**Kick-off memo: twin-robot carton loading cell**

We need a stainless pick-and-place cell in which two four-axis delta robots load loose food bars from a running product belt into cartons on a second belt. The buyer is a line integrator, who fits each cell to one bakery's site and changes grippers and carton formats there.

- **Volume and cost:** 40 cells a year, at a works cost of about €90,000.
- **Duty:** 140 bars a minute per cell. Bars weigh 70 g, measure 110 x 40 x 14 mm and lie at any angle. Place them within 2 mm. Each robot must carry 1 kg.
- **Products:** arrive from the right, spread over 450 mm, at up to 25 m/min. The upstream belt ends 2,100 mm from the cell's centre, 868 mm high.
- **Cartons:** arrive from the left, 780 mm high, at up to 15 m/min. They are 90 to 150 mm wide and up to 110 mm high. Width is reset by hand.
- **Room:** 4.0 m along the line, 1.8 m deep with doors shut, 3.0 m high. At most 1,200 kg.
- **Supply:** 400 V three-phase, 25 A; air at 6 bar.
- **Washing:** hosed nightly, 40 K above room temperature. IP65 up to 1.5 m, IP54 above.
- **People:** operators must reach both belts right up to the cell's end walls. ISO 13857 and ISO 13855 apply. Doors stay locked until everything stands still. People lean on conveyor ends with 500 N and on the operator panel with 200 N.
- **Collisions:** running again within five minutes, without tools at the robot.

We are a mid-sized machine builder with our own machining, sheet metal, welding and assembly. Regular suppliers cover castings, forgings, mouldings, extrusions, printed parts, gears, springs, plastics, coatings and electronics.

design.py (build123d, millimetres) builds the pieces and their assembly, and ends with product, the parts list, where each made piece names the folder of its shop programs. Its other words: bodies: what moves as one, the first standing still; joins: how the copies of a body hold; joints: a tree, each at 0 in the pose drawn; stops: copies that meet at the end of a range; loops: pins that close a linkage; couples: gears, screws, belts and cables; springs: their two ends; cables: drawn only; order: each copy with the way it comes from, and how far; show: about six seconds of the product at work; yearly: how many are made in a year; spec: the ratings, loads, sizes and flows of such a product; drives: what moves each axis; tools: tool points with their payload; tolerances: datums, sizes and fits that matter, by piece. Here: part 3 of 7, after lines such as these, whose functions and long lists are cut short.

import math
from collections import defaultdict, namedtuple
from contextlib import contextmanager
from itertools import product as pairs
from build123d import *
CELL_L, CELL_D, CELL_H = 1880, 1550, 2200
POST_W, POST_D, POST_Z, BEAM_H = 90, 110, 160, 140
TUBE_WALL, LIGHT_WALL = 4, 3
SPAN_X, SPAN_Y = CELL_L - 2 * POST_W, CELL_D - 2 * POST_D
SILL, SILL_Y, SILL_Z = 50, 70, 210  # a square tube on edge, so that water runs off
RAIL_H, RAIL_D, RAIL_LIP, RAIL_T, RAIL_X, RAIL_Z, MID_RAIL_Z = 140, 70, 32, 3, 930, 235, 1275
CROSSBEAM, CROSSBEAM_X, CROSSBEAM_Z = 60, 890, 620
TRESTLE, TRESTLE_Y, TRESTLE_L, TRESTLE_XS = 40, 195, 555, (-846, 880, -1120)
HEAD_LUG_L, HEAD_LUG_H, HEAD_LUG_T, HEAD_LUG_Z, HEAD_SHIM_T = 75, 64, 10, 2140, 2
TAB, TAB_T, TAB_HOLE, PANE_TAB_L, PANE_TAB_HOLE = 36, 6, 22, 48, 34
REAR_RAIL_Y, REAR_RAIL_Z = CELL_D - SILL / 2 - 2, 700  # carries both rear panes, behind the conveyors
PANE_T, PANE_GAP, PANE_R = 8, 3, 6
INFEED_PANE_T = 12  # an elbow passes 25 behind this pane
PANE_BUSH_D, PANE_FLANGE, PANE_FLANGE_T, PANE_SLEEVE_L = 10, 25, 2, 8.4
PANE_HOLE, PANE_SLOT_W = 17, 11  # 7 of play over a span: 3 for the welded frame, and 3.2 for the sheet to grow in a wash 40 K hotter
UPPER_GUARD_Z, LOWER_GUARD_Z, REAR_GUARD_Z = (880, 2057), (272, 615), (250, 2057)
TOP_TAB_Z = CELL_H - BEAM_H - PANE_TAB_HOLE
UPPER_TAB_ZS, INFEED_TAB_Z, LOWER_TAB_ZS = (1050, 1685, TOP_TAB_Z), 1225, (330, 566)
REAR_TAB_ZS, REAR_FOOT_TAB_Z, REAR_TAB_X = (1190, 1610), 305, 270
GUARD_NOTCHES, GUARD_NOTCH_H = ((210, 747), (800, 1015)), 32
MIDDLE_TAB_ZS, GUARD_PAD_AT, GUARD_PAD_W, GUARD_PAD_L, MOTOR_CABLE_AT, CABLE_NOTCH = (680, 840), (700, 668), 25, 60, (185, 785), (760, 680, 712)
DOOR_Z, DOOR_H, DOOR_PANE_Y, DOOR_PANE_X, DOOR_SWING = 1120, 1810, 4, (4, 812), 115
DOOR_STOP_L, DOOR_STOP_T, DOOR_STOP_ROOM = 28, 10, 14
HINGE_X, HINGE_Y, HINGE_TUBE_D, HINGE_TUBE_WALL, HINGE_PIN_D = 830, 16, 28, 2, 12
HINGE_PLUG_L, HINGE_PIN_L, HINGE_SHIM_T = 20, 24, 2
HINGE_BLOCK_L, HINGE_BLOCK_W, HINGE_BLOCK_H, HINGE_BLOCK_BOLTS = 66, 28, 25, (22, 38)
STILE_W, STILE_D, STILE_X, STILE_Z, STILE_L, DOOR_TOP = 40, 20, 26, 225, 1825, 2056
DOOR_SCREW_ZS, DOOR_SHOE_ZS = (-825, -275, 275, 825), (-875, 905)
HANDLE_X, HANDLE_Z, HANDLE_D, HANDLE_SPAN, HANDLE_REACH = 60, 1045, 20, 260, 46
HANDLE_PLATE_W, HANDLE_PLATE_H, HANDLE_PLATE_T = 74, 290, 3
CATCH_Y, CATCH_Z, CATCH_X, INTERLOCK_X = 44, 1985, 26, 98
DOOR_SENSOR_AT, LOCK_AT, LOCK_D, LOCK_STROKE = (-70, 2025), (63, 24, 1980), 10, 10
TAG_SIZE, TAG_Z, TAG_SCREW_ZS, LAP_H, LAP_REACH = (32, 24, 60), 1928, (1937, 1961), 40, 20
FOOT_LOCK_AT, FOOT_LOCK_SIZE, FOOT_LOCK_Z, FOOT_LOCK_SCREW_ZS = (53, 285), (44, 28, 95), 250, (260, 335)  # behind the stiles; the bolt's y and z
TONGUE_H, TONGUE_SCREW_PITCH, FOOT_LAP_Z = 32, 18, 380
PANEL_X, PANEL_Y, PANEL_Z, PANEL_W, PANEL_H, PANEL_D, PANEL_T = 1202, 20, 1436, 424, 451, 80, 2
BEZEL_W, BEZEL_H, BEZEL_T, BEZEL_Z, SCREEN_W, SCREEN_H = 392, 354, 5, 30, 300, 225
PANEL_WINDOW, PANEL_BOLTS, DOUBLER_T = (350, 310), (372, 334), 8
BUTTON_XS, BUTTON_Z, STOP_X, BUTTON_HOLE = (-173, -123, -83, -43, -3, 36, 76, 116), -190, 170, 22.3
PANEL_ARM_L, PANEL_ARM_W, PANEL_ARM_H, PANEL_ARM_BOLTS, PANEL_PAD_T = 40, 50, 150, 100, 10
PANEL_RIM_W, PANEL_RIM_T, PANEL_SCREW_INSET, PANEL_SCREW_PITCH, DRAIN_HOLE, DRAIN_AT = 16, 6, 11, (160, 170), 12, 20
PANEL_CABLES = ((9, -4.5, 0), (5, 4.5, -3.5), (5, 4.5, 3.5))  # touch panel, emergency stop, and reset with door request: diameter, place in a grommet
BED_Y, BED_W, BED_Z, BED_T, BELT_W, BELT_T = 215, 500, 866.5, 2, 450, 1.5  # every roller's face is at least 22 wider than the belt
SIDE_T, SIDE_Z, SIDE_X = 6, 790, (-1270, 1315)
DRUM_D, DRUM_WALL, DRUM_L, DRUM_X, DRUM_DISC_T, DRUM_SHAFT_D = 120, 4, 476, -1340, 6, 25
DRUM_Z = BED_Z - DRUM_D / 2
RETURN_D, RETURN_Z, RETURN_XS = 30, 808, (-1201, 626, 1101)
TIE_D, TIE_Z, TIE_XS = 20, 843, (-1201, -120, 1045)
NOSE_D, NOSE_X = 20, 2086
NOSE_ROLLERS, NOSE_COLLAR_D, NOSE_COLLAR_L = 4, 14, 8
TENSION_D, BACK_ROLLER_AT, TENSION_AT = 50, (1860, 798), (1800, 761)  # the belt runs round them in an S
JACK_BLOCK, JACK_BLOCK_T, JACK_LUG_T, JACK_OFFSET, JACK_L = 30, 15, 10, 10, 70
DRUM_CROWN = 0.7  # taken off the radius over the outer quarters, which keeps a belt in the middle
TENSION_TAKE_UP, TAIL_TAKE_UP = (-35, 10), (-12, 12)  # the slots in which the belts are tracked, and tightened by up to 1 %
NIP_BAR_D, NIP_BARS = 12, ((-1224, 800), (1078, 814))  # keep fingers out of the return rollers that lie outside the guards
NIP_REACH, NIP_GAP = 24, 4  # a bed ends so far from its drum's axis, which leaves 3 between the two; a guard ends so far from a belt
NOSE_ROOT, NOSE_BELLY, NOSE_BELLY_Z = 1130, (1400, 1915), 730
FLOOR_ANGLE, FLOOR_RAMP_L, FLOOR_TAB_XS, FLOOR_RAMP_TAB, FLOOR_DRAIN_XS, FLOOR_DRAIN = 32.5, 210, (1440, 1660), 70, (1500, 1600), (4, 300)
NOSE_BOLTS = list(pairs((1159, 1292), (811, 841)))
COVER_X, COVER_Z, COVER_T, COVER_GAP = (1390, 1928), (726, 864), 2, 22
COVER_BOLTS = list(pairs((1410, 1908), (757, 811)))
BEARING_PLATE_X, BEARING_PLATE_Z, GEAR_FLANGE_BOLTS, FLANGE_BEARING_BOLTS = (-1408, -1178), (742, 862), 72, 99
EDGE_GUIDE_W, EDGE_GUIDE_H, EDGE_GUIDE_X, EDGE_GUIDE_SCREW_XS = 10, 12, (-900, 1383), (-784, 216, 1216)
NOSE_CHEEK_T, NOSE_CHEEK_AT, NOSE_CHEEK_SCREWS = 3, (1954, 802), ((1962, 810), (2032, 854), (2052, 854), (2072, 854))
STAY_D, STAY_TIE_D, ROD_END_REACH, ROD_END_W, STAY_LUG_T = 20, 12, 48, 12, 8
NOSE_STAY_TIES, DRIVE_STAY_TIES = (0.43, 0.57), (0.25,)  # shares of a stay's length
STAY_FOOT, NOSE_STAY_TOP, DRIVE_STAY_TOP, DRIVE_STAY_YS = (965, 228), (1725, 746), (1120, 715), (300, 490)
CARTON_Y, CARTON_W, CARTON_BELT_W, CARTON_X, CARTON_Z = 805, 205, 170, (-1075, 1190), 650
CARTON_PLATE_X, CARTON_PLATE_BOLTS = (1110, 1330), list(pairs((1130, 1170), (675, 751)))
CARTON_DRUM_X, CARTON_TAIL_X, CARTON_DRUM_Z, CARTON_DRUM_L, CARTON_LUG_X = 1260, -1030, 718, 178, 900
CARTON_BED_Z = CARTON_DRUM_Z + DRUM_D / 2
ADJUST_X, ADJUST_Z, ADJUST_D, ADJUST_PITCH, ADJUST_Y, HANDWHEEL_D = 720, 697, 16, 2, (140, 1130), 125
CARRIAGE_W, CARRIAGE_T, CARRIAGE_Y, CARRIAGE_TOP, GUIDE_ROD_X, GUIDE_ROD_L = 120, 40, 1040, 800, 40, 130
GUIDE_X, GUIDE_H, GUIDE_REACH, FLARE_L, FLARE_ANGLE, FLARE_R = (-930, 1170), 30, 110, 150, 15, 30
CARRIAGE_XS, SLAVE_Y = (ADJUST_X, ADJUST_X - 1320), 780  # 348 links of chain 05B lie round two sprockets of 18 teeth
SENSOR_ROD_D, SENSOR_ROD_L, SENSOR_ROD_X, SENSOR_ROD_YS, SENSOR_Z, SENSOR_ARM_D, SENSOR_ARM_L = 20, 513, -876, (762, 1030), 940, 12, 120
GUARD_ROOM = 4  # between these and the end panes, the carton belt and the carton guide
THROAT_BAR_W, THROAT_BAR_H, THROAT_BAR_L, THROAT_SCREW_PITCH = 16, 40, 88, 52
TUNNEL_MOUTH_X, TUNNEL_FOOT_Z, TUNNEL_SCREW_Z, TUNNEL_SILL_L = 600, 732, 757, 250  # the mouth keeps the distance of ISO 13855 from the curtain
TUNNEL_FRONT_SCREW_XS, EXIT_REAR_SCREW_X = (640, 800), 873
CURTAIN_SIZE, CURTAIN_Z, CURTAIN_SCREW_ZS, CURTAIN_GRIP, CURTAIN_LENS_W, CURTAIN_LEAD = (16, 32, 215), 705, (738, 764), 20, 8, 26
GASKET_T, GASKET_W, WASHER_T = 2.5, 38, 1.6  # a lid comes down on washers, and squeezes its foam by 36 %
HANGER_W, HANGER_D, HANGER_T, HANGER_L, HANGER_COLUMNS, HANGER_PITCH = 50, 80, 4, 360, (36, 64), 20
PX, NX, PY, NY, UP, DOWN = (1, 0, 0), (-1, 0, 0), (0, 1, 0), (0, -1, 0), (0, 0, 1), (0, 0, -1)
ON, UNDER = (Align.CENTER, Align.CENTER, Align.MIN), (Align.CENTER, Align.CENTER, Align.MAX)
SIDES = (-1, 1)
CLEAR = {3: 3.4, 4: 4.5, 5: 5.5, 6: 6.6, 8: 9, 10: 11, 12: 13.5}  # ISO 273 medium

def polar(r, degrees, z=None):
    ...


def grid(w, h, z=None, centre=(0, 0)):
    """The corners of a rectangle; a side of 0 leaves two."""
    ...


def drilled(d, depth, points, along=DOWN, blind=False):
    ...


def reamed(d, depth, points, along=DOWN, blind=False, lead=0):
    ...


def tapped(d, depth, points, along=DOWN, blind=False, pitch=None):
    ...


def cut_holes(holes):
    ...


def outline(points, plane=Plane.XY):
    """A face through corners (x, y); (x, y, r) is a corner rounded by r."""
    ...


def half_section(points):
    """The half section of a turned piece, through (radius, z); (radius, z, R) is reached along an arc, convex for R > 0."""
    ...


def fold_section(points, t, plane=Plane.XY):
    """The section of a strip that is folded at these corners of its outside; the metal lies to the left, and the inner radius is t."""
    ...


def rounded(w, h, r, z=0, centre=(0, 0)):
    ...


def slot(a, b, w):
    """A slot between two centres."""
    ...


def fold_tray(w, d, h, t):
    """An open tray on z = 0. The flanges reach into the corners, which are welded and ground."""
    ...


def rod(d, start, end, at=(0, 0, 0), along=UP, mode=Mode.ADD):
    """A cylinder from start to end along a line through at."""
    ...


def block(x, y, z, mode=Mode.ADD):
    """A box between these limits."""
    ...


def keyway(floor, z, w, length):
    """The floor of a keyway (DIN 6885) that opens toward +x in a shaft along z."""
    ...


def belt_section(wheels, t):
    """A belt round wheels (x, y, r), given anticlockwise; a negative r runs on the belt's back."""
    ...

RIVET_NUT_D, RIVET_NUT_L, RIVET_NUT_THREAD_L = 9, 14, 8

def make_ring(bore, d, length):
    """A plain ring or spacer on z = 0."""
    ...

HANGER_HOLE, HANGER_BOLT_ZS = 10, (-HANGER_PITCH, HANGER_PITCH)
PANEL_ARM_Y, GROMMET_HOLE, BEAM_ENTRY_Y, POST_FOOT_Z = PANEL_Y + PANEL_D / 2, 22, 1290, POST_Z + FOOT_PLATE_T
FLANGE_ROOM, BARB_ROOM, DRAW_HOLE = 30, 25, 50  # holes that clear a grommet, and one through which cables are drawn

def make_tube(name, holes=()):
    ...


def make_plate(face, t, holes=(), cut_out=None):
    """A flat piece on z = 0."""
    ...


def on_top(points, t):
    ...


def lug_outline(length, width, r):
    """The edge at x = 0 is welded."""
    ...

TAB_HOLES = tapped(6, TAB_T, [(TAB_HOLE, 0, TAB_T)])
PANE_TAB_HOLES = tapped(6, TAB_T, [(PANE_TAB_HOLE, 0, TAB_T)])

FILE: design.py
HEAD_LUG_HOLES = tapped(8, HEAD_LUG_T, [(HEAD_LUG_L + 10 - HANGER_COLUMNS[0], z, HEAD_LUG_T) for z in HANGER_BOLT_ZS])
STAY_LUG_HOLES = drilled(10.5, STAY_LUG_T, [(STAY_FOOT[0] - RAIL_X, 0, STAY_LUG_T)])
HINGE_PAD_HOLES = tapped(6, TAB_T, [(SPAN_X / 2 - HINGE_X + x, 0, TAB_T) for x in HINGE_BLOCK_BOLTS])
PANEL_PAD_HOLES = tapped(8, PANEL_PAD_T, grid(0, PANEL_ARM_BOLTS, PANEL_PAD_T)) + drilled(FLANGE_ROOM, PANEL_PAD_T, [(0, 0, PANEL_PAD_T)])


def make_tab():
    return make_plate(lug_outline(TAB, TAB, 8), TAB_T, TAB_HOLES)


def make_pane_tab():
    return make_plate(lug_outline(PANE_TAB_L, TAB, 8), TAB_T, PANE_TAB_HOLES)


def make_head_lug():
    return make_plate(lug_outline(HEAD_LUG_L, HEAD_LUG_H, 8), HEAD_LUG_T, HEAD_LUG_HOLES)


def make_conveyor_lug():
    return make_plate(lug_outline(TAB + 2, TRESTLE - 12, 8), TAB_T, drilled(8, TAB_T, [(TAB_HOLE, 0, TAB_T)]))


def make_camera_lug():
    return make_plate(lug_outline(TAB, TAB, 8), TAB_T, drilled(CLEAR[6], TAB_T, [(TAB_HOLE, 0, TAB_T)]))


def make_stay_lug():
    return make_plate(lug_outline(STAY_FOOT[0] - RAIL_X + 20, 44, 14), STAY_LUG_T, STAY_LUG_HOLES)


def make_hinge_pad():
    return make_plate(lug_outline(SPAN_X / 2 - HINGE_X + HINGE_BLOCK_L - HINGE_BLOCK_W / 2, HINGE_BLOCK_H, 3), TAB_T, HINGE_PAD_HOLES)


def make_panel_pad():
    return make_plate(rounded(PANEL_ARM_W + 10, PANEL_ARM_H + 20, 6), PANEL_PAD_T, PANEL_PAD_HOLES)


# ================================================================ guards and doors
GUARD_Y = (POST_D + PANE_GAP, CELL_D - POST_D - PANE_GAP)
GUARD_TAB_YS, TOP_SCREW = (POST_D + PANE_TAB_HOLE, CELL_D - POST_D - PANE_TAB_HOLE), (CELL_D / 2, TOP_TAB_Z)
UPPER_GUARD_SCREWS = [*pairs(GUARD_TAB_YS, UPPER_TAB_ZS), TOP_SCREW]
INFEED_GUARD_SCREWS = [*UPPER_GUARD_SCREWS, *pairs(GUARD_TAB_YS, [INFEED_TAB_Z])]
MIDDLE_GUARD_SCREWS = [*pairs(GUARD_TAB_YS, MIDDLE_TAB_ZS), GUARD_PAD_AT]
LOWER_GUARD_SCREWS = list(pairs(GUARD_TAB_YS, LOWER_TAB_ZS))
REAR_GUARD_X = (PANE_GAP - SPAN_X / 2, SPAN_X / 2 - PANE_GAP)
REAR_POST_XS, REAR_BEAM_XS = (PANE_TAB_HOLE - SPAN_X / 2, SPAN_X / 2 - PANE_TAB_HOLE), (-REAR_TAB_X, REAR_TAB_X)
UNDER_RAIL_Z, OVER_RAIL_Z = [REAR_RAIL_Z + s * (SILL / 2 + PANE_TAB_HOLE) for s in SIDES]
REAR_GUARD_SCREWS = [*pairs(REAR_POST_XS + REAR_BEAM_XS, (OVER_RAIL_Z, TOP_TAB_Z)), *pairs(REAR_POST_XS, REAR_TAB_ZS)]
LOWER_REAR_GUARD_SCREWS = [*pairs(REAR_POST_XS + REAR_BEAM_XS, [UNDER_RAIL_Z]), *pairs(REAR_POST_XS, [REAR_FOOT_TAB_Z])]


def between(x, y, r):
    return rounded(x[1] - x[0], y[1] - y[0], r, 0, (sum(x) / 2, sum(y) / 2))


def make_pane(face, t, holes, hole_d, slots, slot_angle):
    with BuildPart() as p:
        extrude(face, t)
        with BuildSketch():
            with Locations(holes):
                Circle(hole_d / 2)
            with Locations(slots):
                SlotOverall(PANE_HOLE, PANE_SLOT_W, rotation=slot_angle)
        extrude(amount=t, mode=Mode.SUBTRACT)
    return p.part


def make_guard(face, screws, t=PANE_T):
    """A fixed pane hangs on its top row of bushes, in level slots, and floats round the others."""
    top = max(z for _, z in screws)
    return make_pane(face, t, [q for q in screws if q[1] < top], PANE_HOLE, [q for q in screws if q[1] == top], 0)


def make_pane_bush(t=PANE_T):  # flange and silicone washer are drawn as one
    """The screw tightens on its steel shank, and only the soft washer under its flange bears on the pane."""
    with BuildPart() as p:
        rod(PANE_FLANGE, 0, PANE_FLANGE_T)
        rod(PANE_BUSH_D, -t, 0)
        rod(6.4, -t, PANE_FLANGE_T, mode=Mode.SUBTRACT)
    return p.part


def upper_guard_outline():
    """Drawn in the cell's y and z; the notches let products and cartons through, into a throat and a tunnel."""
    low, high = UPPER_GUARD_Z
    notches = [(y, z, PANE_R) for a, b in GUARD_NOTCHES for y, z in ((a, low), (a, low + GUARD_NOTCH_H), (b, low + GUARD_NOTCH_H), (b, low))]
    return outline([(GUARD_Y[0], low, PANE_R), *notches, (GUARD_Y[1], low, PANE_R), (GUARD_Y[1], high, PANE_R), (GUARD_Y[0], high, PANE_R)])


def make_upper_guard():
    return make_guard(upper_guard_outline(), UPPER_GUARD_SCREWS)


def make_infeed_guard():
    """The right end has no rail behind its upper pane."""
    return make_guard(upper_guard_outline(), INFEED_GUARD_SCREWS, INFEED_PANE_T)


def make_middle_guard():
    """Closes the band between the other two round the conveyors; two small notches take the cables."""
    low, high, ((front, _), (near, far)) = LOWER_GUARD_Z[1] + PANE_GAP, UPPER_GUARD_Z[0] - PANE_GAP, GUARD_NOTCHES
    rear, (cable_y, cable_z), (notch_y, notch_low, notch_high) = 2 * BED_Y + BED_W - front, MOTOR_CABLE_AT, CABLE_NOTCH
    products = [(front, high), (front, cable_z + 8), (cable_y - 16, cable_z + 8), (cable_y - 16, cable_z - 6), (rear, cable_z - 6), (rear, high)]
    leads = [(near, notch_high), (notch_y, notch_high), (notch_y, notch_low), (near, notch_low)]
    cartons = [(near, high), *leads, (near, CARTON_Z - PANE_GAP), (far, CARTON_Z - PANE_GAP), (far, high)]
    corners = [(GUARD_Y[0], low), (GUARD_Y[0], high), *products, *cartons, (GUARD_Y[1], high), (GUARD_Y[1], low)]
    return make_guard(outline([(*q, PANE_R) for q in corners]), MIDDLE_GUARD_SCREWS)


GUARD_PAD_T, GUARD_PAD_END = CELL_L / 2 - PANE_T - CROSSBEAM_X - CROSSBEAM / 2, 12
GUARD_PAD_HOLE = tapped(6, GUARD_PAD_T, [(0, 0, GUARD_PAD_T)])


def make_guard_pad():
    with BuildPart() as p:
        block((GUARD_PAD_END - GUARD_PAD_L, GUARD_PAD_END), (-GUARD_PAD_W / 2, GUARD_PAD_W / 2), (0, GUARD_PAD_T))
        cut_holes(GUARD_PAD_HOLE)
    return p.part


def make_lower_guard():
    return make_guard(between(GUARD_Y, LOWER_GUARD_Z, PANE_R), LOWER_GUARD_SCREWS)


def make_rear_guard():
    """Drawn in the cell's x and z, and held on all four sides."""
    return make_guard(between(REAR_GUARD_X, (REAR_RAIL_Z + SILL / 2 + PANE_GAP, REAR_GUARD_Z[1]), PANE_R), REAR_GUARD_SCREWS)


def make_lower_rear_guard():
    return make_guard(between(REAR_GUARD_X, (REAR_GUARD_Z[0], REAR_RAIL_Z - SILL / 2 - PANE_GAP), PANE_R), LOWER_REAR_GUARD_SCREWS)


DOOR_TAB_X = HINGE_X - HINGE_TUBE_D / 2
DOOR_SCREWS = list(pairs((STILE_X, DOOR_TAB_X - PANE_TAB_HOLE), DOOR_SCREW_ZS))
SHOE_SCREWS = [(STILE_X, z) for z in DOOR_SHOE_ZS]
HANDLE_SCREWS = grid(0, HANDLE_SPAN, centre=(HANDLE_X, HANDLE_Z - DOOR_Z))
STILE_HOLES = drilled(RIVET_NUT_D, LIGHT_WALL, [(0, -STILE_D / 2, DOOR_Z + z - STILE_Z) for z in DOOR_SCREW_ZS + DOOR_SHOE_ZS], PY)
LAP_ZS, LAP_SCREW_PITCH = (FOOT_LAP_Z, sum(TAG_SCREW_ZS) / 2), TAG_SCREW_ZS[1] - TAG_SCREW_ZS[0]
TONGUE_SCREWS = grid(0, TONGUE_SCREW_PITCH, centre=(DOOR_PANE_Y + PANE_T + STILE_D / 2, FOOT_LOCK_AT[1]))
STILE_SIDE_HOLES = tapped(4, LIGHT_WALL, [(STILE_W / 2, 0, z + s * LAP_SCREW_PITCH / 2 - STILE_Z) for z, s in pairs(LAP_ZS, SIDES)], NX)
LOCK_STILE_HOLES = [
    *tapped(4, LIGHT_WALL, [(STILE_W / 2, 0, z - STILE_Z) for z in TAG_SCREW_ZS], NX),
    *tapped(4, LIGHT_WALL, [(-STILE_W / 2, 0, z - STILE_Z) for _, z in TONGUE_SCREWS], PX),
]


def make_door_pane():
    """Round holes at the top keep it in line with the locks; from there it grows downward in upright slots."""
    (inner, outer), notch, top = DOOR_PANE_X, HINGE_X - HINGE_BLOCK_L + 8, DOOR_TOP - DOOR_Z
    edge = DOOR_H / 2 - DOOR_STOP_ROOM
    corners = [(inner, -DOOR_H / 2), (notch, -DOOR_H / 2), (notch, -edge), (outer, -edge), (outer, edge), (notch, edge), (notch, top), (inner, top)]
    fixed = [q for q in DOOR_SCREWS if q[1] == DOOR_SCREW_ZS[-1]] + HANDLE_SCREWS[1:]
    sliding = [q for q in DOOR_SCREWS + SHOE_SCREWS + HANDLE_SCREWS if q not in fixed]
    return make_pane(outline([(*q, PANE_R) for q in corners]), PANE_T, fixed, PANE_SLOT_W, sliding, 90)


def make_door_stile():
    """Ferritic, for the magnetic catch."""
    return make_tube("Door stile", STILE_HOLES + STILE_SIDE_HOLES)


def make_lock_stile():
    """The right door's. Bolted at both ends, it gives 7 to a pull of 200 N on the handle."""
    return make_tube("Door stile", STILE_HOLES + LOCK_STILE_HOLES)


def make_hinge_tube():
    return make_ring(HINGE_TUBE_D - 2 * HINGE_TUBE_WALL, HINGE_TUBE_D, DOOR_H)


def make_door_stop():
    """One at each end of the hinge tube meets the post, 2 mm before the pane would."""
    r = HINGE_TUBE_D / 2
    with BuildPart() as p:
        extrude(outline([(8, -r / 2), (DOOR_STOP_L, 0, 3), (DOOR_STOP_L, r, 3), (8, r)]), DOOR_STOP_T)
        rod(HINGE_TUBE_D, 0, DOOR_STOP_T, mode=Mode.SUBTRACT)
    return p.part


LAP_BACK = STILE_D / 2 + 1.5 + LIGHT_WALL
LAP_HOLES = drilled(CLEAR[4], LIGHT_WALL, [(0, 0, s * LAP_SCREW_PITCH / 2) for s in SIDES], PX)


def make_door_lap():
    """One at each end reaches from the left stile behind the right one, so that the right door's locks hold both doors."""
    with BuildPart() as p:
        extrude(fold_section([(STILE_X - STILE_W / 2 + LAP_REACH, LAP_BACK), (0, LAP_BACK), (0, 1 - STILE_D / 2)], LIGHT_WALL), LAP_H / 2, both=True)
        cut_holes(LAP_HOLES)
    return p.part


HINGE_PLUG_R = HINGE_TUBE_D / 2 - HINGE_TUBE_WALL - 0.05
HINGE_PIN = [
    (0, -HINGE_PLUG_L), (HINGE_PLUG_R - 1, -HINGE_PLUG_L), (HINGE_PLUG_R, 1 - HINGE_PLUG_L), (HINGE_PLUG_R, 0), (HINGE_PIN_D / 2, 0),
    (HINGE_PIN_D / 2, HINGE_PIN_L - 1), (HINGE_PIN_D / 2 - 1, HINGE_PIN_L), (0, HINGE_PIN_L),
]


def make_hinge_pin():
    with BuildPart() as p:
        revolve(half_section(HINGE_PIN), Axis.Z)
    return p.part


HINGE_BUSH = (HINGE_PIN_D, 14, 17)
HINGE_BLOCK_HOLES = reamed(HINGE_BUSH[1], HINGE_BLOCK_H, [(0, 0, HINGE_BLOCK_H / 2)]) + drilled(CLEAR[6], HINGE_BLOCK_W, [(x, -HINGE_BLOCK_W / 2, 0) for x in HINGE_BLOCK_BOLTS], PY)


def make_hinge_block():
    with BuildPart() as p:
        block((-HINGE_BLOCK_W / 2, HINGE_BLOCK_L - HINGE_BLOCK_W / 2), (-HINGE_BLOCK_W / 2, HINGE_BLOCK_W / 2), (-HINGE_BLOCK_H / 2, HINGE_BLOCK_H / 2))
        cut_holes(HINGE_BLOCK_HOLES)
    return p.part


def make_door_shoe():
    return make_plate(outline([(-20, -24, 3), (16, -24, 8), (30, -10, 8), (30, 10, 8), (16, 24, 8), (-20, 24, 3)]), HANDLE_PLATE_T, drilled(CLEAR[6], HANDLE_PLATE_T, [(0, 0, HANDLE_PLATE_T)]))


def make_handle_plate():
    inner = DOOR_PANE_X[0] + 2 - HANDLE_X
    return make_plate(between((inner, inner + HANDLE_PLATE_W), (-HANDLE_PLATE_H / 2, HANDLE_PLATE_H / 2), 4), HANDLE_PLATE_T, drilled(CLEAR[6], HANDLE_PLATE_T, grid(0, HANDLE_SPAN, HANDLE_PLATE_T)))


HANDLE_HOLES = tapped(6, 16, grid(0, HANDLE_SPAN, 0), UP)


def make_handle():
    with BuildPart() as p:
        rod(HANDLE_D, -HANDLE_PLATE_H / 2, HANDLE_PLATE_H / 2, (0, 0, HANDLE_REACH), PY)
        for point in grid(0, HANDLE_SPAN, 0):
            rod(HANDLE_D - 4, 0, HANDLE_REACH, point)
        cut_holes(HANDLE_HOLES)
    return p.part


CATCH_T, INTERLOCK_SCREWS, LOCK_L, LOCK_HEAD = CATCH_Y - DOOR_PANE_Y - PANE_T - STILE_D, ((INTERLOCK_X, 1915), (INTERLOCK_X, 1995)), 24, 4
CATCH_PLATE_HOLES = tapped(4, TAB_T, on_top([(-CATCH_X, CATCH_Z), (CATCH_X, CATCH_Z), DOOR_SENSOR_AT, *INTERLOCK_SCREWS], TAB_T))


def make_catch_plate():
    top, left, right = CELL_H - BEAM_H, DOOR_SENSOR_AT[0] - 22, INTERLOCK_X + 16
    return make_plate(outline([(left, top), (left, CATCH_Z - 18, 6), (right - 32, CATCH_Z - 18, 6), (right - 32, 1903, 6), (right, 1903, 6), (right, top)]), TAB_T, CATCH_PLATE_HOLES)


def make_door_catch(high=CATCH_T):
    with BuildPart() as p:
        extrude(rounded(38, 22, 3), high)
        cut_holes(drilled(CLEAR[4], high, [(0, 0, high)]) + drilled(8, high - 6, [(0, 0, high)]))
    return p.part


def make_interlock():
    """Drawn in the cell's x and z. A spring shoots its bolt; its solenoid lifts it once the drives stand still."""
    left, right = INTERLOCK_X - 18, INTERLOCK_X + 18
    with BuildPart() as p:
        extrude(outline([(left, 1903, 4), (right, 1903, 4), (right, 2012, 4), (right - 14, 2022, 4), (left - 30, 2022, 4), (left - 30, 1990, 4), (left, 1990)]), 29)
        cut_holes(drilled(CLEAR[4], 29, on_top(INTERLOCK_SCREWS, 29)) + drilled(8, 9, on_top(INTERLOCK_SCREWS, 29)))
        bolt = (LOCK_AT[0], LOCK_AT[2], CATCH_Y - LOCK_AT[1])
        rod(LOCK_D + 0.1, 0, LOCK_L, bolt, PY, Mode.SUBTRACT)
        rod(LOCK_D + 3.1, LOCK_L, LOCK_L + LOCK_HEAD + LOCK_STROKE, bolt, PY, Mode.SUBTRACT)
    return p.part


def make_interlock_bolt():
    with BuildPart() as p:
        rod(LOCK_D, 0, LOCK_L)
        chamfer(p.edges().sort_by(Axis.Z)[0], 1.5)
        rod(LOCK_D + 3, LOCK_L, LOCK_L + LOCK_HEAD)
    return p.part


TAG_SINK = 7
TAG_SCREWS = [(TAG_SIZE[0] - TAG_SINK, STILE_D / 2, z - TAG_Z) for z in TAG_SCREW_ZS]


def make_interlock_tag():
    """Sits in the corner between stile and pane, and takes the bolt."""
    w, d, h = TAG_SIZE
    with BuildPart() as p:
        block((0, w), (0, d), (0, h))
        rod(LOCK_D + 3, h - LOCK_STROKE, h, (LOCK_AT[0] - STILE_X - STILE_W / 2, LOCK_AT[1] - DOOR_PANE_Y - PANE_T, 0), mode=Mode.SUBTRACT)
        cut_holes(drilled(CLEAR[4], w, TAG_SCREWS, NX) + drilled(8, TAG_SINK, TAG_SCREWS, PX))
    return p.part


FOOT_LOCK_BACK, FOOT_LOCK_GRIP = SILL_Y - TAB_T / 2, 20
FOOT_LOCK_SCREWS = [(-FOOT_LOCK_SIZE[0] / 2, z) for z in FOOT_LOCK_SCREW_ZS]
FOOT_LOCK_PLATE_HOLES = tapped(4, TAB_T, on_top(FOOT_LOCK_SCREWS, TAB_T))
SILL_RIDGE = SILL_Z + (SILL / 2 - 2 * LIGHT_WALL) * math.sqrt(2) + 2 * LIGHT_WALL
TONGUE_HOLES = drilled(CLEAR[4], LIGHT_WALL, on_top(TONGUE_SCREWS, LIGHT_WALL)) + drilled(LOCK_D + 3, LIGHT_WALL, [(*FOOT_LOCK_AT, LIGHT_WALL)])


def make_foot_lock_plate():
    """Stands on the front sill's ridge."""
    w, _, h = FOOT_LOCK_SIZE
    return make_plate(outline([(-w, SILL_RIDGE), (0, SILL_RIDGE), (0, FOOT_LOCK_Z + h, 4), (-w, FOOT_LOCK_Z + h, 4)]), TAB_T, FOOT_LOCK_PLATE_HOLES)


def make_foot_lock():
    """Drawn in the cell's x and z. Works with the interlock at the top, and shoots its bolt sideways through the tongue."""
    w, d, h = FOOT_LOCK_SIZE
    bolt = (0, FOOT_LOCK_AT[1], FOOT_LOCK_BACK - FOOT_LOCK_AT[0])
    with BuildPart() as p:
        extrude(between((-w, 0), (FOOT_LOCK_Z, FOOT_LOCK_Z + h), 4), d)
        cut_holes(drilled(CLEAR[4], d, on_top(FOOT_LOCK_SCREWS, d)) + drilled(8, d - FOOT_LOCK_GRIP, on_top(FOOT_LOCK_SCREWS, d)))
        rod(LOCK_D + 0.1, 0, LOCK_L - LOCK_STROKE, bolt, NX, Mode.SUBTRACT)
        rod(LOCK_D + 3.1, LOCK_L - LOCK_STROKE, LOCK_L + LOCK_HEAD, bolt, NX, Mode.SUBTRACT)
    return p.part


def make_lock_tongue():
    """Drawn in the cell's y and z. Reaches back from the right stile's foot, between the two stiles."""
    y, z = FOOT_LOCK_AT
    return make_plate(between((DOOR_PANE_Y + PANE_T + 1, y + 15), (z - TONGUE_H / 2, z + TONGUE_H / 2), 4), LIGHT_WALL, TONGUE_HOLES)


def make_door_tag():
    return make_plate(rounded(38, 22, 3), 16)


# ================================================================ operator panel; its pieces are drawn from behind
PANEL_BACK_SCREWS = [
    q for k in (-1, 0, 1)
    for q in grid(0, PANEL_H - 2 * PANEL_SCREW_INSET, centre=(k * PANEL_SCREW_PITCH[0], 0)) + grid(PANEL_W - 2 * PANEL_SCREW_INSET, 0, centre=(0, k * PANEL_SCREW_PITCH[1]))
]
PANEL_BACK_HOLES = drilled(CLEAR[6], PANEL_T, on_top(PANEL_BACK_SCREWS, PANEL_T))
PANEL_RIM_HOLES = tapped(6, PANEL_RIM_T, on_top(PANEL_BACK_SCREWS, PANEL_RIM_T))
TOUCH_SCREWS = grid(*PANEL_BOLTS, centre=(0, BEZEL_Z))
PANEL_ARM_SCREWS = drilled(CLEAR[8], PANEL_T, [(PANEL_W / 2 - PANEL_T, y, PANEL_D / 2) for _, y in grid(0, PANEL_ARM_BOLTS)], PX)


def make_panel_case():
    with BuildPart() as p:
        fold_tray(PANEL_W, PANEL_H, PANEL_D, PANEL_T)
        extrude(rounded(*PANEL_WINDOW, 4, 0, (0, BEZEL_Z)), PANEL_T, mode=Mode.SUBTRACT)
        cut_holes(drilled(BUTTON_HOLE, PANEL_T, [(-x, BUTTON_Z, PANEL_T) for x in (*BUTTON_XS, STOP_X)]) + drilled(CLEAR[4], PANEL_T, on_top(TOUCH_SCREWS, PANEL_T)))
        cut_holes(PANEL_ARM_SCREWS + drilled(GROMMET_HOLE, PANEL_T, [(PANEL_W / 2, 0, PANEL_D / 2)], NX))
        cut_holes(drilled(DRAIN_HOLE, PANEL_T, [(0, -PANEL_H / 2, DRAIN_AT)], PY))
    return p.part


def panel_opening():
    """What rim and gasket leave open, with a lobe round each screw."""
    with BuildSketch() as sketch:
        RectangleRounded(PANEL_W - 2 * PANEL_RIM_W, PANEL_H - 2 * PANEL_RIM_W, 6)
        with Locations(PANEL_BACK_SCREWS):
            Circle(PANEL_SCREW_INSET, mode=Mode.SUBTRACT)
    return sketch.face()


def make_panel_rim():
    """Welded in all round, flush with the case's edge, as the gasket's seat."""
    inset = 2 * PANEL_T + 0.2
    return make_plate(rounded(PANEL_W - inset, PANEL_H - inset, 1), PANEL_RIM_T, PANEL_RIM_HOLES, panel_opening())


def make_panel_gasket():
    """The back comes down on washers, and squeezes it by 36 %."""
    return make_plate(rounded(PANEL_W, PANEL_H, 4), GASKET_T, drilled(12.2, GASKET_T, on_top(PANEL_BACK_SCREWS, GASKET_T)), panel_opening())


def make_panel_back():
    return make_plate(rounded(PANEL_W, PANEL_H, 4), PANEL_T, PANEL_BACK_HOLES)


def make_panel_doubler():
    """Lies inside the case's side, and leads the panel's load to the arm's two screws."""
    holes = drilled(CLEAR[8], DOUBLER_T, grid(0, PANEL_ARM_BOLTS, DOUBLER_T)) + drilled(FLANGE_ROOM, DOUBLER_T, [(0, 0, DOUBLER_T)])
    return make_plate(rounded(PANEL_D - 16, PANEL_H - 12, 3), DOUBLER_T, holes)


PANEL_ARM_HOLES = drilled(CLEAR[8], PANEL_ARM_L, grid(0, PANEL_ARM_BOLTS, PANEL_ARM_L)) + drilled(BARB_ROOM, PANEL_ARM_L, [(0, 0, PANEL_ARM_L)])


def make_panel_arm():
    """Both of its faces are bedded in silicone sealant."""
    with BuildPart() as p:
        Box(PANEL_ARM_W, PANEL_ARM_H, PANEL_ARM_L, align=ON)
        cut_holes(PANEL_ARM_HOLES)
    return p.part


TOUCH_HOLES = tapped(4, 4.5, grid(*PANEL_BOLTS, 0))


def make_touch_panel():
    with BuildPart() as p:
        extrude(rounded(BEZEL_W, BEZEL_H, 4), -BEZEL_T)
        extrude(rounded(PANEL_WINDOW[0] - 2, PANEL_WINDOW[1] - 2, 4), 55)
        block((-SCREEN_W / 2, SCREEN_W / 2), (-SCREEN_H / 2, SCREEN_H / 2), (-BEZEL_T, 2 - BEZEL_T), Mode.SUBTRACT)
        cut_holes(TOUCH_HOLES)
    return p.part


def make_screen():
    with BuildPart() as p:
        block((-SCREEN_W / 2, SCREEN_W / 2), (-SCREEN_H / 2, SCREEN_H / 2), (0.5 - BEZEL_T, 2 - BEZEL_T))
    return p.part


def make_button(key=False):
    """A 22 mm pilot device; the panel's face is z = 0."""
    with BuildPart() as p:
        revolve(half_section([(0, -42), (11, -42), (11, 0), (14.8, 0), (14.8, 5), (13, 8), (11, 8), (11, 6.5), (0, 6.5)]), Axis.Z)
        if key:
            block((-11, 11), (-1.5, 1.5), (6.5, 32))
    return p.part


def make_emergency_stop():
    with BuildPart() as p:
        revolve(half_section([(0, -46), (11, -46), (11, 0), (15, 0), (15, 14), (12, 14), (12, 22), (20, 24), (20, 31), (0, 37, 45)]), Axis.Z)
    return p.part


def make_grommet(bore, hole=GROMMET_HOLE, t=TUBE_WALL):
    """For a hole in a wall whose far side is z = 0."""
    r = hole / 2
    with BuildPart() as p:
        revolve(half_section([(bore / 2, -2), (r + 0.5, -2), (r + 1.2, 0), (r, 0), (r, t), (r + 3, t), (r + 2, t + 3), (bore / 2, t + 3)]), Axis.Z)
    return p.part


def make_cable_grommet(t=TUBE_WALL):
    """Seals round each of the panel's cables."""
    with BuildPart() as p:
        add(make_grommet(0, t=t))
        for d, x, y in PANEL_CABLES:
            rod(d, -2, t + 3, (x, y, 0), mode=Mode.SUBTRACT)
    return p.part


# ================================================================ conveyors; plates are drawn in the cell's x and z
SIDE_TOP, NOSE_Z, LUG_BOLT_Z = BED_Z - BED_T, BED_Z - NOSE_D / 2, SIDE_Z + TAB_HOLE
BEARING_PLATE_BOLTS = [(SIDE_X[0] + 18, z) for z in (RETURN_Z, TIE_Z)]
ADJUST_BOLTS = grid(36, 0, centre=(ADJUST_X, LUG_BOLT_Z))
SPARE_XS, SPARE_Z, NOSE_SPARE_X, NOSE_TIES = (-722, -660, -535, -462, 398, 979), 818, 1328, ((1364, 810), (1976, 838))
SIDE_HOLES = [
    *drilled(CLEAR[8], SIDE_T, on_top([(x, RETURN_Z) for x in RETURN_XS] + [(x, TIE_Z) for x in TIE_XS], SIDE_T)),
    *drilled(CLEAR[6], SIDE_T, on_top(NOSE_BOLTS, SIDE_T)),
    *tapped(6, SIDE_T, on_top([(x, LUG_BOLT_Z) for x in TRESTLE_XS[:2]] + BEARING_PLATE_BOLTS + ADJUST_BOLTS, SIDE_T)),
    *drilled(CLEAR[8], SIDE_T, [(x, SPARE_Z, SIDE_T) for x in SPARE_XS]),
]

def make_side_rail():
    return make_plate(between(SIDE_X, (SIDE_Z, SIDE_TOP), 2), SIDE_T, SIDE_HOLES)


NOSE_HOLES = [
    *tapped(6, SIDE_T, on_top(NOSE_BOLTS + COVER_BOLTS, SIDE_T)),
    *tapped(4, SIDE_T, on_top(NOSE_CHEEK_SCREWS, SIDE_T)),
    *drilled(10.5, SIDE_T, [(*NOSE_STAY_TOP, SIDE_T)]),
    *drilled(CLEAR[8], SIDE_T, on_top([*NOSE_TIES, BACK_ROLLER_AT, (NOSE_SPARE_X, SPARE_Z)], SIDE_T)),
    *drilled(CLEAR[6], SIDE_T, [(NOSE_X, NOSE_Z, SIDE_T)]),
]


NOSE_TIP = [(NOSE_X + NOSE_D / 2, NOSE_Z - 6, 8), (NOSE_X + NOSE_D / 2, SIDE_TOP, 6)]


def make_nose_plate():
    corners = [(NOSE_ROOT, SIDE_Z + 4, 4), (NOSE_BELLY[0] - 50, SIDE_Z + 4, 20), (NOSE_BELLY[0], NOSE_BELLY_Z, 10), (NOSE_BELLY[1], NOSE_BELLY_Z, 20), *NOSE_TIP, (NOSE_ROOT, SIDE_TOP)]
    return make_plate(outline(corners), SIDE_T, NOSE_HOLES, slot(*[(TENSION_AT[0] + x, TENSION_AT[1]) for x in TENSION_TAKE_UP], CLEAR[8]))


NOSE_CHEEK_HOLES = [h for d, points in ((4, NOSE_CHEEK_SCREWS), (6, [(NOSE_X, NOSE_Z)]), (8, NOSE_TIES[1:])) for h in drilled(CLEAR[d], NOSE_CHEEK_T, on_top(points, NOSE_CHEEK_T))]


def make_nose_cheek():
    x, z = NOSE_CHEEK_AT
    return make_plate(outline([(x, z, 3), (x + 66, z, 6), *NOSE_TIP, (x, SIDE_TOP, 3)]), NOSE_CHEEK_T, NOSE_CHEEK_HOLES)


def make_nose_rib():
    """Props the nose axle between two of its rollers, with 540 N of the belt's pull, and rests on the tie."""
    (x, z), tip = NOSE_TIES[1], NOSE_X - 5
    with BuildPart() as p:
        extrude(outline([(x - 20, z - 12, 3), (x + 40, z - 12, 6), (tip, NOSE_Z - 9), (tip, SIDE_TOP), (x - 20, SIDE_TOP)]), SIDE_T)
        extrude(slot((x, z - 0.1), (x, z - 30), TIE_D + 0.2), SIDE_T, mode=Mode.SUBTRACT)
        rod(NOSE_COLLAR_D, 0, SIDE_T, (NOSE_X, NOSE_Z, 0), mode=Mode.SUBTRACT)
    return p.part


JACK_BLOCK_HOLE, JACK_LUG_HOLE = drilled(CLEAR[8], JACK_BLOCK_T, [(0, 0, JACK_BLOCK_T)]), tapped(8, JACK_LUG_T, [(JACK_OFFSET, 0, JACK_LUG_T)])


def make_jack_block():
    """Bolted to the take-up roller's axle through the slot; a jack screw pushes it, with 1080 N at 0.3 % of stretch."""
    with BuildPart() as p:
        Box(JACK_BLOCK, JACK_BLOCK, JACK_BLOCK_T, align=ON)
        cut_holes(JACK_BLOCK_HOLE)
    return p.part


def make_jack_lug():
    return make_plate(lug_outline(2 * JACK_OFFSET, JACK_BLOCK, 4), JACK_LUG_T, JACK_LUG_HOLE)


COVER_MIDDLE = sum(COVER_X) / 2
COVER_HOLES = drilled(CLEAR[6], COVER_T, [(x - COVER_MIDDLE, 0, z) for x, z in COVER_BOLTS], PY)


def make_nose_cover():
    with BuildPart() as p:
        section = fold_section([(COVER_GAP + COVER_T - 1, COVER_Z[1]), (0, COVER_Z[1]), (0, COVER_Z[0])], COVER_T, Plane.YZ)
        extrude(section, (COVER_X[1] - COVER_X[0]) / 2, both=True)
        cut_holes(COVER_HOLES)
    return p.part


FLOOR_W, FLOOR_Z = BED_W - 4 * SIDE_T - 2, NOSE_BELLY_Z - COVER_T
FLOOR_RAMP = Pos(NOSE_BELLY[1], 0, FLOOR_Z) * Rot(0, -FLOOR_ANGLE, 0)
FLOOR_SEATS = [*[Pos(x, 0, FLOOR_Z) for x in FLOOR_TAB_XS], FLOOR_RAMP * Pos(FLOOR_RAMP_TAB, 0)]
FLOOR_SCREWS = grid(0, BED_W - 4 * SIDE_T - 2 * TAB_HOLE, 0)


def make_nose_floor():
    """Shuts the take-up's nips in from below: its wall rises to the return run, and its ramp ends 3 from the belt on the nose roller."""
    tip = (FLOOR_RAMP * Pos(FLOOR_RAMP_L, 0)).position
    corners = [(NOSE_BELLY[0], RETURN_Z + RETURN_D / 2 - NIP_GAP), (NOSE_BELLY[0], FLOOR_Z), (NOSE_BELLY[1], FLOOR_Z), (tip.X, tip.Z)]
    with BuildPart() as p:
        extrude(fold_section(corners, COVER_T, Plane.XZ), FLOOR_W / 2, both=True)
        with BuildSketch(Plane.XY.offset(FLOOR_Z)):
            with Locations([(x, 0) for x in FLOOR_DRAIN_XS]):
                SlotOverall(FLOOR_DRAIN[1], FLOOR_DRAIN[0], rotation=90)
        extrude(amount=COVER_T, mode=Mode.SUBTRACT)
        for seat in FLOOR_SEATS:
            cut_holes(drilled(CLEAR[6], COVER_T, [tuple((seat * Pos(q)).position) for q in FLOOR_SCREWS], tuple(Plane(seat).z_dir)))
    return p.part


NOSE_BED_X, CARTON_BED_X = (SIDE_X[1] + 2, NOSE_X - 14), (CARTON_TAIL_X + 45, CARTON_DRUM_X - NIP_REACH)


def make_bed():
    """It reaches into the drum's nip, and fills it."""
    return make_plate(between((DRUM_X + NIP_REACH, SIDE_X[1]), (0, BED_W), 2), BED_T)


def make_nose_bed():
    return make_plate(between(NOSE_BED_X, (SIDE_T, BED_W - SIDE_T), 2), BED_T)


def make_carton_bed():
    return make_plate(between(CARTON_BED_X, (0, CARTON_W), 2), BED_T)


SHAFT_WAY, TETHER_AT = 34, 45


def drum_holes(x, z):
    """For a drum's shaft, with the gearmotor on one side and a flange bearing and the encoder on the other."""
    return [
        *drilled(SHAFT_WAY, SIDE_T, [(x, z, SIDE_T)]),
        *drilled(CLEAR[8], SIDE_T, grid(GEAR_FLANGE_BOLTS, GEAR_FLANGE_BOLTS, SIDE_T, (x, z))),
        *drilled(CLEAR[10], SIDE_T, grid(FLANGE_BEARING_BOLTS, 0, SIDE_T, (x, z))),
        *tapped(5, SIDE_T, [(x, z + TETHER_AT, SIDE_T)]),
    ]


BEARING_PLATE_HOLES = [
    *drum_holes(DRUM_X, DRUM_Z),
    *drilled(CLEAR[6], SIDE_T, on_top(BEARING_PLATE_BOLTS, SIDE_T)),
    *drilled(CLEAR[8], SIDE_T, on_top([(RETURN_XS[0], RETURN_Z), (TIE_XS[0], TIE_Z)], SIDE_T)),
]


def make_bearing_plate():
    (left, right), (low, high) = BEARING_PLATE_X, BEARING_PLATE_Z
    return make_plate(outline([(left, low, 24), (DRUM_X + 60, low, 10), (DRUM_X + 100, SIDE_Z, 10), (right, SIDE_Z, 4), (right, high, 4), (left, high, 24)]), SIDE_T, BEARING_PLATE_HOLES)


ADJUST_BUSH = (ADJUST_D, 18, SIDE_T)
CARTON_LUG_BOLTS = [(s * CARTON_LUG_X, CARTON_Z + TAB_HOLE) for s in SIDES]
GUIDE_ROD_BOLTS = [q for x in CARRIAGE_XS for q in grid(2 * GUIDE_ROD_X, 0, centre=(x, ADJUST_Z))]
SHUTTER_X = (CELL_L - PANE_T - INFEED_PANE_T) / 2 - GUARD_ROOM  # its outer face
CURTAIN_X = SHUTTER_X - LIGHT_WALL - PANE_GAP - CURTAIN_SIZE[0] / 2
TUNNEL_REAR_SCREW_XS = {-1: -TUNNEL_FRONT_SCREW_XS[1], 1: EXIT_REAR_SCREW_X}
TUNNEL_SCREWS = [(s * x, TUNNEL_SCREW_Z) for s, x in pairs(SIDES, TUNNEL_FRONT_SCREW_XS)] + [(EXIT_REAR_SCREW_X, TUNNEL_SCREW_Z)]
CURTAIN_SCREWS = [(s * CURTAIN_X, z) for s, z in pairs(SIDES, CURTAIN_SCREW_ZS)]
CARTON_SIDE_HOLES = [
    *drilled(CLEAR[8], SIDE_T, on_top(GUIDE_ROD_BOLTS, SIDE_T)),
    *tapped(4, SIDE_T, on_top(CURTAIN_SCREWS, SIDE_T)),
    *tapped(6, SIDE_T, on_top(CARTON_LUG_BOLTS + TUNNEL_SCREWS, SIDE_T)),
    *tapped(8, SIDE_T, on_top(CARTON_PLATE_BOLTS, SIDE_T)),
    *reamed(ADJUST_BUSH[1], SIDE_T, [(x, ADJUST_Z, SIDE_T) for x in CARRIAGE_XS]),
]
CARTON_PLATE_HOLES = drum_holes(CARTON_DRUM_X, CARTON_DRUM_Z) + drilled(CLEAR[8], SIDE_T, on_top(CARTON_PLATE_BOLTS, SIDE_T))


def make_carton_bearing_plate():
    return make_plate(between(CARTON_PLATE_X, (CARTON_Z, CARTON_BED_Z - BED_T), 10), SIDE_T, CARTON_PLATE_HOLES)


def make_carton_side():
    take_up = slot(*[(CARTON_TAIL_X + x, CARTON_DRUM_Z) for x in TAIL_TAKE_UP], CLEAR[8])
    return make_plate(between(CARTON_X, (CARTON_Z, CARTON_BED_Z - BED_T), 10), SIDE_T, CARTON_SIDE_HOLES, take_up)


def stay_length(a, b):
    return round(math.dist(a, b)) - 2 * ROD_END_REACH


NOSE_STAY_YS = (BED_Y + SIDE_T - ROD_END_W / 2, BED_Y + BED_W - SIDE_T + ROD_END_W / 2)
ROUNDS = {  # diameter, length, thread in both ends
    "Tie bar": (TIE_D, BED_W - 2 * SIDE_T, 8),
    "Nose tie": (TIE_D, BED_W - 4 * SIDE_T, 8),
    "Nip bar": (NIP_BAR_D, BED_W - 2 * SIDE_T, 0),
    "Nose stay": (STAY_D, stay_length(STAY_FOOT, NOSE_STAY_TOP), 12),
    "Drive stay": (STAY_D, stay_length(STAY_FOOT, DRIVE_STAY_TOP), 12),
    "Nose stay tie": (STAY_TIE_D, NOSE_STAY_YS[1] - NOSE_STAY_YS[0] - STAY_D, 6),
    "Drive stay tie": (STAY_TIE_D, DRIVE_STAY_YS[1] - DRIVE_STAY_YS[0] - STAY_D, 0),
    "Guide rod": (ADJUST_D, GUIDE_ROD_L, 8),
    "Sensor rod": (SENSOR_ROD_D, SENSOR_ROD_L, 0),
    "Sensor arm": (SENSOR_ARM_D, SENSOR_ARM_L, 0),
}
FLATS = {  # width, height, length
    "Edge guide": (EDGE_GUIDE_W, EDGE_GUIDE_H, EDGE_GUIDE_X[1] - EDGE_GUIDE_X[0]),
    "Carton fence": (SIDE_T, GUIDE_H, CARTON_BED_X[1] - CARTON_BED_X[0]),
    "Tunnel sill": (SIDE_T, CARRIAGE_TOP - GUARD_ROOM - CARTON_BED_Z, TUNNEL_SILL_L),
    "Throat bar": (THROAT_BAR_W, THROAT_BAR_H, THROAT_BAR_L),
}
NOSE_STAY_HOLES = drilled(CLEAR[6], STAY_D, [(0, STAY_D / 2, round(share * ROUNDS["Nose stay"][1])) for share in NOSE_STAY_TIES], NY)
EDGE_GUIDE_HOLES = tapped(6, EDGE_GUIDE_H, [(0, EDGE_GUIDE_H / 2, x - EDGE_GUIDE_X[0]) for x in EDGE_GUIDE_SCREW_XS], NY)  # for a format's own guides


def end_holes(name):
    _, length, thread = ROUNDS[name]
    return tapped(thread, 2 * thread, [(0, 0, 0)], UP, True) + tapped(thread, 2 * thread, [(0, 0, length)], DOWN, True) if thread else []


def make_round(name, holes=()):
    with BuildPart() as p:
        Cylinder(ROUNDS[name][0] / 2, ROUNDS[name][1], align=ON)
        cut_holes([*end_holes(name), *holes])
    return p.part


def make_flat(name, holes=()):
    with BuildPart() as p:
        Box(*FLATS[name], align=ON)
        cut_holes(holes)
    return p.part


def make_tie_bar():
    return make_round("Tie bar")


def make_nose_tie():
    return make_round("Nose tie")


def make_nip_bar():
    return make_round("Nip bar")


def make_nose_stay():
    return make_round("Nose stay", NOSE_STAY_HOLES)


def make_drive_stay():
    return make_round("Drive stay")


def make_nose_stay_tie():
    return make_round("Nose stay tie")


def make_drive_stay_tie():
    return make_round("Drive stay tie")


def make_guide_rod():
    return make_round("Guide rod")


def make_sensor_rod():
    return make_round("Sensor rod")


def make_sensor_arm():
    return make_round("Sensor arm")


def make_edge_guide():
    return make_flat("Edge guide", EDGE_GUIDE_HOLES)


def make_carton_fence():
    return make_flat("Carton fence")


def make_guide_rail():
    """Runs upstream along x, past both robots, and flares where the cartons come in."""
    corner = Vector(GUIDE_X[1] - GUIDE_X[0] + FLARE_R * math.tan(math.radians(FLARE_ANGLE / 2)), 0)
    with BuildPart() as p:
        with BuildLine():
            FilletPolyline((0, 0), corner, corner + Vector(polar(FLARE_L, -FLARE_ANGLE)), radius=FLARE_R)
        with BuildSketch(Plane.YZ):
            Rectangle(SIDE_T, GUIDE_H)
        sweep()
    return p.part


def make_rod_end():
    """The eye lies on the y axis, and the shank points along +z."""
    with BuildPart() as p:
        rod(28, -ROD_END_W / 2, ROD_END_W / 2, along=PY)
        rod(10, 10, 20)
        rod(12, 20, ROD_END_REACH + 20)
        rod(10.1, -ROD_END_W, ROD_END_W, along=PY, mode=Mode.SUBTRACT)
    return p.part


DRUM_BODY_D, DRUM_KEY, DRUM_KEY_DEPTH = 30, (8, 7, 40), 4
# A drum's shaft, from its front end: length in the gearmotor, between the shoulders, and behind them; place of the key. The rear shoulder lies on the bearing.
PRODUCT_SHAFT, CARTON_SHAFT = (142, BED_W + 2 * SIDE_T + 2, 62, 45), (107, CARTON_W + 2 * SIDE_T + 2, 62, 35)


def drum_shaft_profile(shaft):
    front, body, rear, _ = shaft
    r, end = DRUM_SHAFT_D / 2, front + body + rear
    return [(0, 0), (r - 1, 0), (r, 1), (r, front), (DRUM_BODY_D / 2, front), (DRUM_BODY_D / 2, front + body), (r, front + body), (r, end - 1), (r - 1, end), (0, end)]


def make_drum_shaft(shaft=PRODUCT_SHAFT):
    with BuildPart() as p:
        revolve(half_section(drum_shaft_profile(shaft)), Axis.Z)
        extrude(keyway(DRUM_SHAFT_D / 2 - DRUM_KEY_DEPTH, shaft[3], DRUM_KEY[0], DRUM_KEY[2]), DRUM_KEY[1], mode=Mode.SUBTRACT)
    return p.part


def make_carton_drum_shaft():
    return make_drum_shaft(CARTON_SHAFT)


def drum_profile(length):
    r = DRUM_D / 2
    return [(r - DRUM_WALL, 0), (r - DRUM_CROWN, 0), (r, length / 4), (r, 3 * length / 4), (r - DRUM_CROWN, length), (r - DRUM_WALL, length)]


def make_drum(length=DRUM_L):
    with BuildPart() as p:
        revolve(half_section(drum_profile(length)), Axis.Z)
    return p.part


def make_carton_drum():
    return make_drum(CARTON_DRUM_L)


def make_drum_disc():
    return make_ring(DRUM_BODY_D + 0.1, DRUM_D - 2 * DRUM_WALL - 0.1, DRUM_DISC_T)


ROLLERS = {  # diameter, axle, length between the plates, thread
    "Return roller": (RETURN_D, 14, BED_W - 2 * SIDE_T, 8),
    "Tension roller": (TENSION_D, 14, BED_W - 4 * SIDE_T, 8),
    "Nose roller": (NOSE_D, 10, BED_W - 4 * SIDE_T, 6),
    "Tail roller": (DRUM_D, 14, CARTON_W - 2 * SIDE_T, 8),
}


def axle_holes(name):
    _, _, length, thread = ROLLERS[name]
    return tapped(thread, 18, [(0, 0, 0)], UP) + tapped(thread, 18, [(0, 0, length)])


def make_roller_axle(name):
    _, axle, length, _ = ROLLERS[name]
    with BuildPart() as p:
        rod(axle, 0, length)
        for end in ((0, 1.9), (length - 1.9, length)):
            rod(axle + 4, *end)
        cut_holes(axle_holes(name))
    return p.part


def make_roller_shell(name):
    d, axle, length, _ = ROLLERS[name]
    with BuildPart() as p:
        rod(d, 2, length - 2)
        rod(d - 3, 22, length - 22, mode=Mode.SUBTRACT)
        rod(axle + 0.06, 0, length, mode=Mode.SUBTRACT)
    return p.part


NOSE_PITCH = (ROLLERS["Nose roller"][2] - 4 + NOSE_COLLAR_L) / NOSE_ROLLERS
NOSE_RIB_YS = [2 + k * NOSE_PITCH - NOSE_COLLAR_L / 2 for k in range(1, NOSE_ROLLERS)]


def make_nose_axle():
    with BuildPart() as p:
        add(make_roller_axle("Nose roller"))
        for y in NOSE_RIB_YS:
            rod(NOSE_COLLAR_D, y - NOSE_COLLAR_L / 2 + 0.1, y + NOSE_COLLAR_L / 2 - 0.1)
    return p.part


def make_nose_roller():
    return make_ring(ROLLERS["Nose roller"][1] + 0.06, NOSE_D, NOSE_PITCH - NOSE_COLLAR_L)


def make_product_belt():
    take_up = [(*BACK_ROLLER_AT, -TENSION_D / 2), (*TENSION_AT, TENSION_D / 2)]
    wheels = [(DRUM_X, DRUM_Z, DRUM_D / 2), (RETURN_XS[0], RETURN_Z, -RETURN_D / 2), *take_up, (NOSE_X, NOSE_Z, NOSE_D / 2)]
    with BuildPart() as p:
        extrude(belt_section(wheels, BELT_T), BELT_W / 2, both=True)
    return p.part


def make_carton_belt():
    with BuildPart() as p:
        extrude(belt_section([(x, CARTON_DRUM_Z, DRUM_D / 2) for x in (CARTON_TAIL_X, CARTON_DRUM_X)], BELT_T), CARTON_BELT_W / 2, both=True)
    return p.part


GEAR_FLANGE_HOLES = tapped(8, 10, grid(GEAR_FLANGE_BOLTS, GEAR_FLANGE_BOLTS, 0), UP)
PRODUCT_GEARMOTOR, CARTON_GEARMOTOR = (1, -1), (0.78, 1)  # size, side of the terminal box


def make_gearmotor(k, side):
    """The flange stands on z = 0, and the motor hangs along -y."""
    axis = (8 * k, 0, 115 * k)
    along = Plane(axis, x_dir=PX, z_dir=NY)
    with BuildPart() as p:
        extrude(rounded(100, 100, 14), 10)
        revolve(half_section([(0, 10), (44, 10), (36, 30 * k), (42, 62 * k), (0, 62 * k)]), Axis.Z)
        extrude(outline([(x * k, y * k, 14 * k) for x, y in ((-58, -74), (-34, -102), (50, -102), (66, -74), (66, 52), (-58, 52))], Plane.XY.offset(62 * k)), 106 * k)
        revolve(half_section([(0, 168 * k), (34 * k, 168 * k), (31 * k, 192 * k), (0, 196 * k, 200)]), Axis.Z)
        for corner in grid(84 * k, 72 * k, 168 * k, (3 * k, 0)):
            rod(16 * k, 0, 4, corner)
        if side > 0:
            rod(60 * k, 60 * k, 106 * k, (0, 18 * k, 115 * k), PX)
        rod(124 * k, 100 * k, 114 * k, axis, NY)
        rod(118 * k, 114 * k, 240 * k, axis, NY)
        with BuildSketch(along.offset(120 * k)):
            with PolarLocations(63 * k, 24):
                Rectangle(16 * k, 4)
        extrude(amount=116 * k)
        with Locations(along.offset(236 * k)):
            Cylinder(74 * k, 106 * k, align=ON)
        with Locations(along.offset(342 * k)):
            Cone(74 * k, 60 * k, 16 * k, align=ON)
        extrude(Plane(axis, x_dir=UP, z_dir=(side, 0, 0)) * rounded(104 * k, 112 * k, 8, 55 * k, (0, side * 182 * k)), 56 * k)
        extrude(Plane(axis, x_dir=UP, z_dir=(side, 0, 0)) * rounded(110 * k, 118 * k, 10, 111 * k, (0, side * 182 * k)), 22 * k)
        rod(40.1, 0, 160 * k, mode=Mode.SUBTRACT)
        rod(50.2, 70 * k - 0.1, 150 * k + 0.1, mode=Mode.SUBTRACT)
        cut_holes(GEAR_FLANGE_HOLES)
    return p.part


def make_gearmotor_output(k):
    with BuildPart() as p:
        rod(40, 1, 158 * k)
        rod(50, 70 * k, 150 * k)
        rod(DRUM_SHAFT_D, 0, 160 * k, mode=Mode.SUBTRACT)
        block((0, DRUM_SHAFT_D / 2 + 3.3), (-DRUM_KEY[0] / 2, DRUM_KEY[0] / 2), (0, 160 * k), Mode.SUBTRACT)
    return p.part


def make_flange_bearing():  # FL 205
    with BuildPart() as p:
        extrude(outline([(-80, 0, 15), (0, -40, 34), (80, 0, 15), (0, 40, 34)]), 13)
        rod(64, 0, 26)
        rod(34.06, 0, 26, mode=Mode.SUBTRACT)
        rod(46.1, 7.95, 22.05, mode=Mode.SUBTRACT)
        cut_holes(drilled(CLEAR[10], 13, grid(FLANGE_BEARING_BOLTS, 0, 13)))
    return p.part


INSERT_HOLE, ENCODER_HOLE, ENCODER_Z = tapped(4, 5, [(17, 0, 29.5)], NX), tapped(4, 5, [(17, 0, 38)], NX), (44, 72)


def make_bearing_insert():
    with BuildPart() as p:
        rod(34, 2, 33)
        rod(46, 8, 22)
        rod(DRUM_SHAFT_D, 0, 33, mode=Mode.SUBTRACT)
        cut_holes(INSERT_HOLE)
    return p.part


def make_belt_encoder():
    """On the bearing plate's face; its torque arm stands on a post."""
    near, far = ENCODER_Z
    with BuildPart() as p:
        rod(58, near, far)
        block((-7, 7), (20, TETHER_AT + 7), (near, near + 3))
        rod(10, 0, near, (0, TETHER_AT, 0))
        rod(34.06, near, far, mode=Mode.SUBTRACT)
        rod(42.1, near + 6.95, far - 6.95, mode=Mode.SUBTRACT)
        cut_holes(drilled(CLEAR[5], near + 3, [(0, TETHER_AT, near + 3)]))
    return p.part
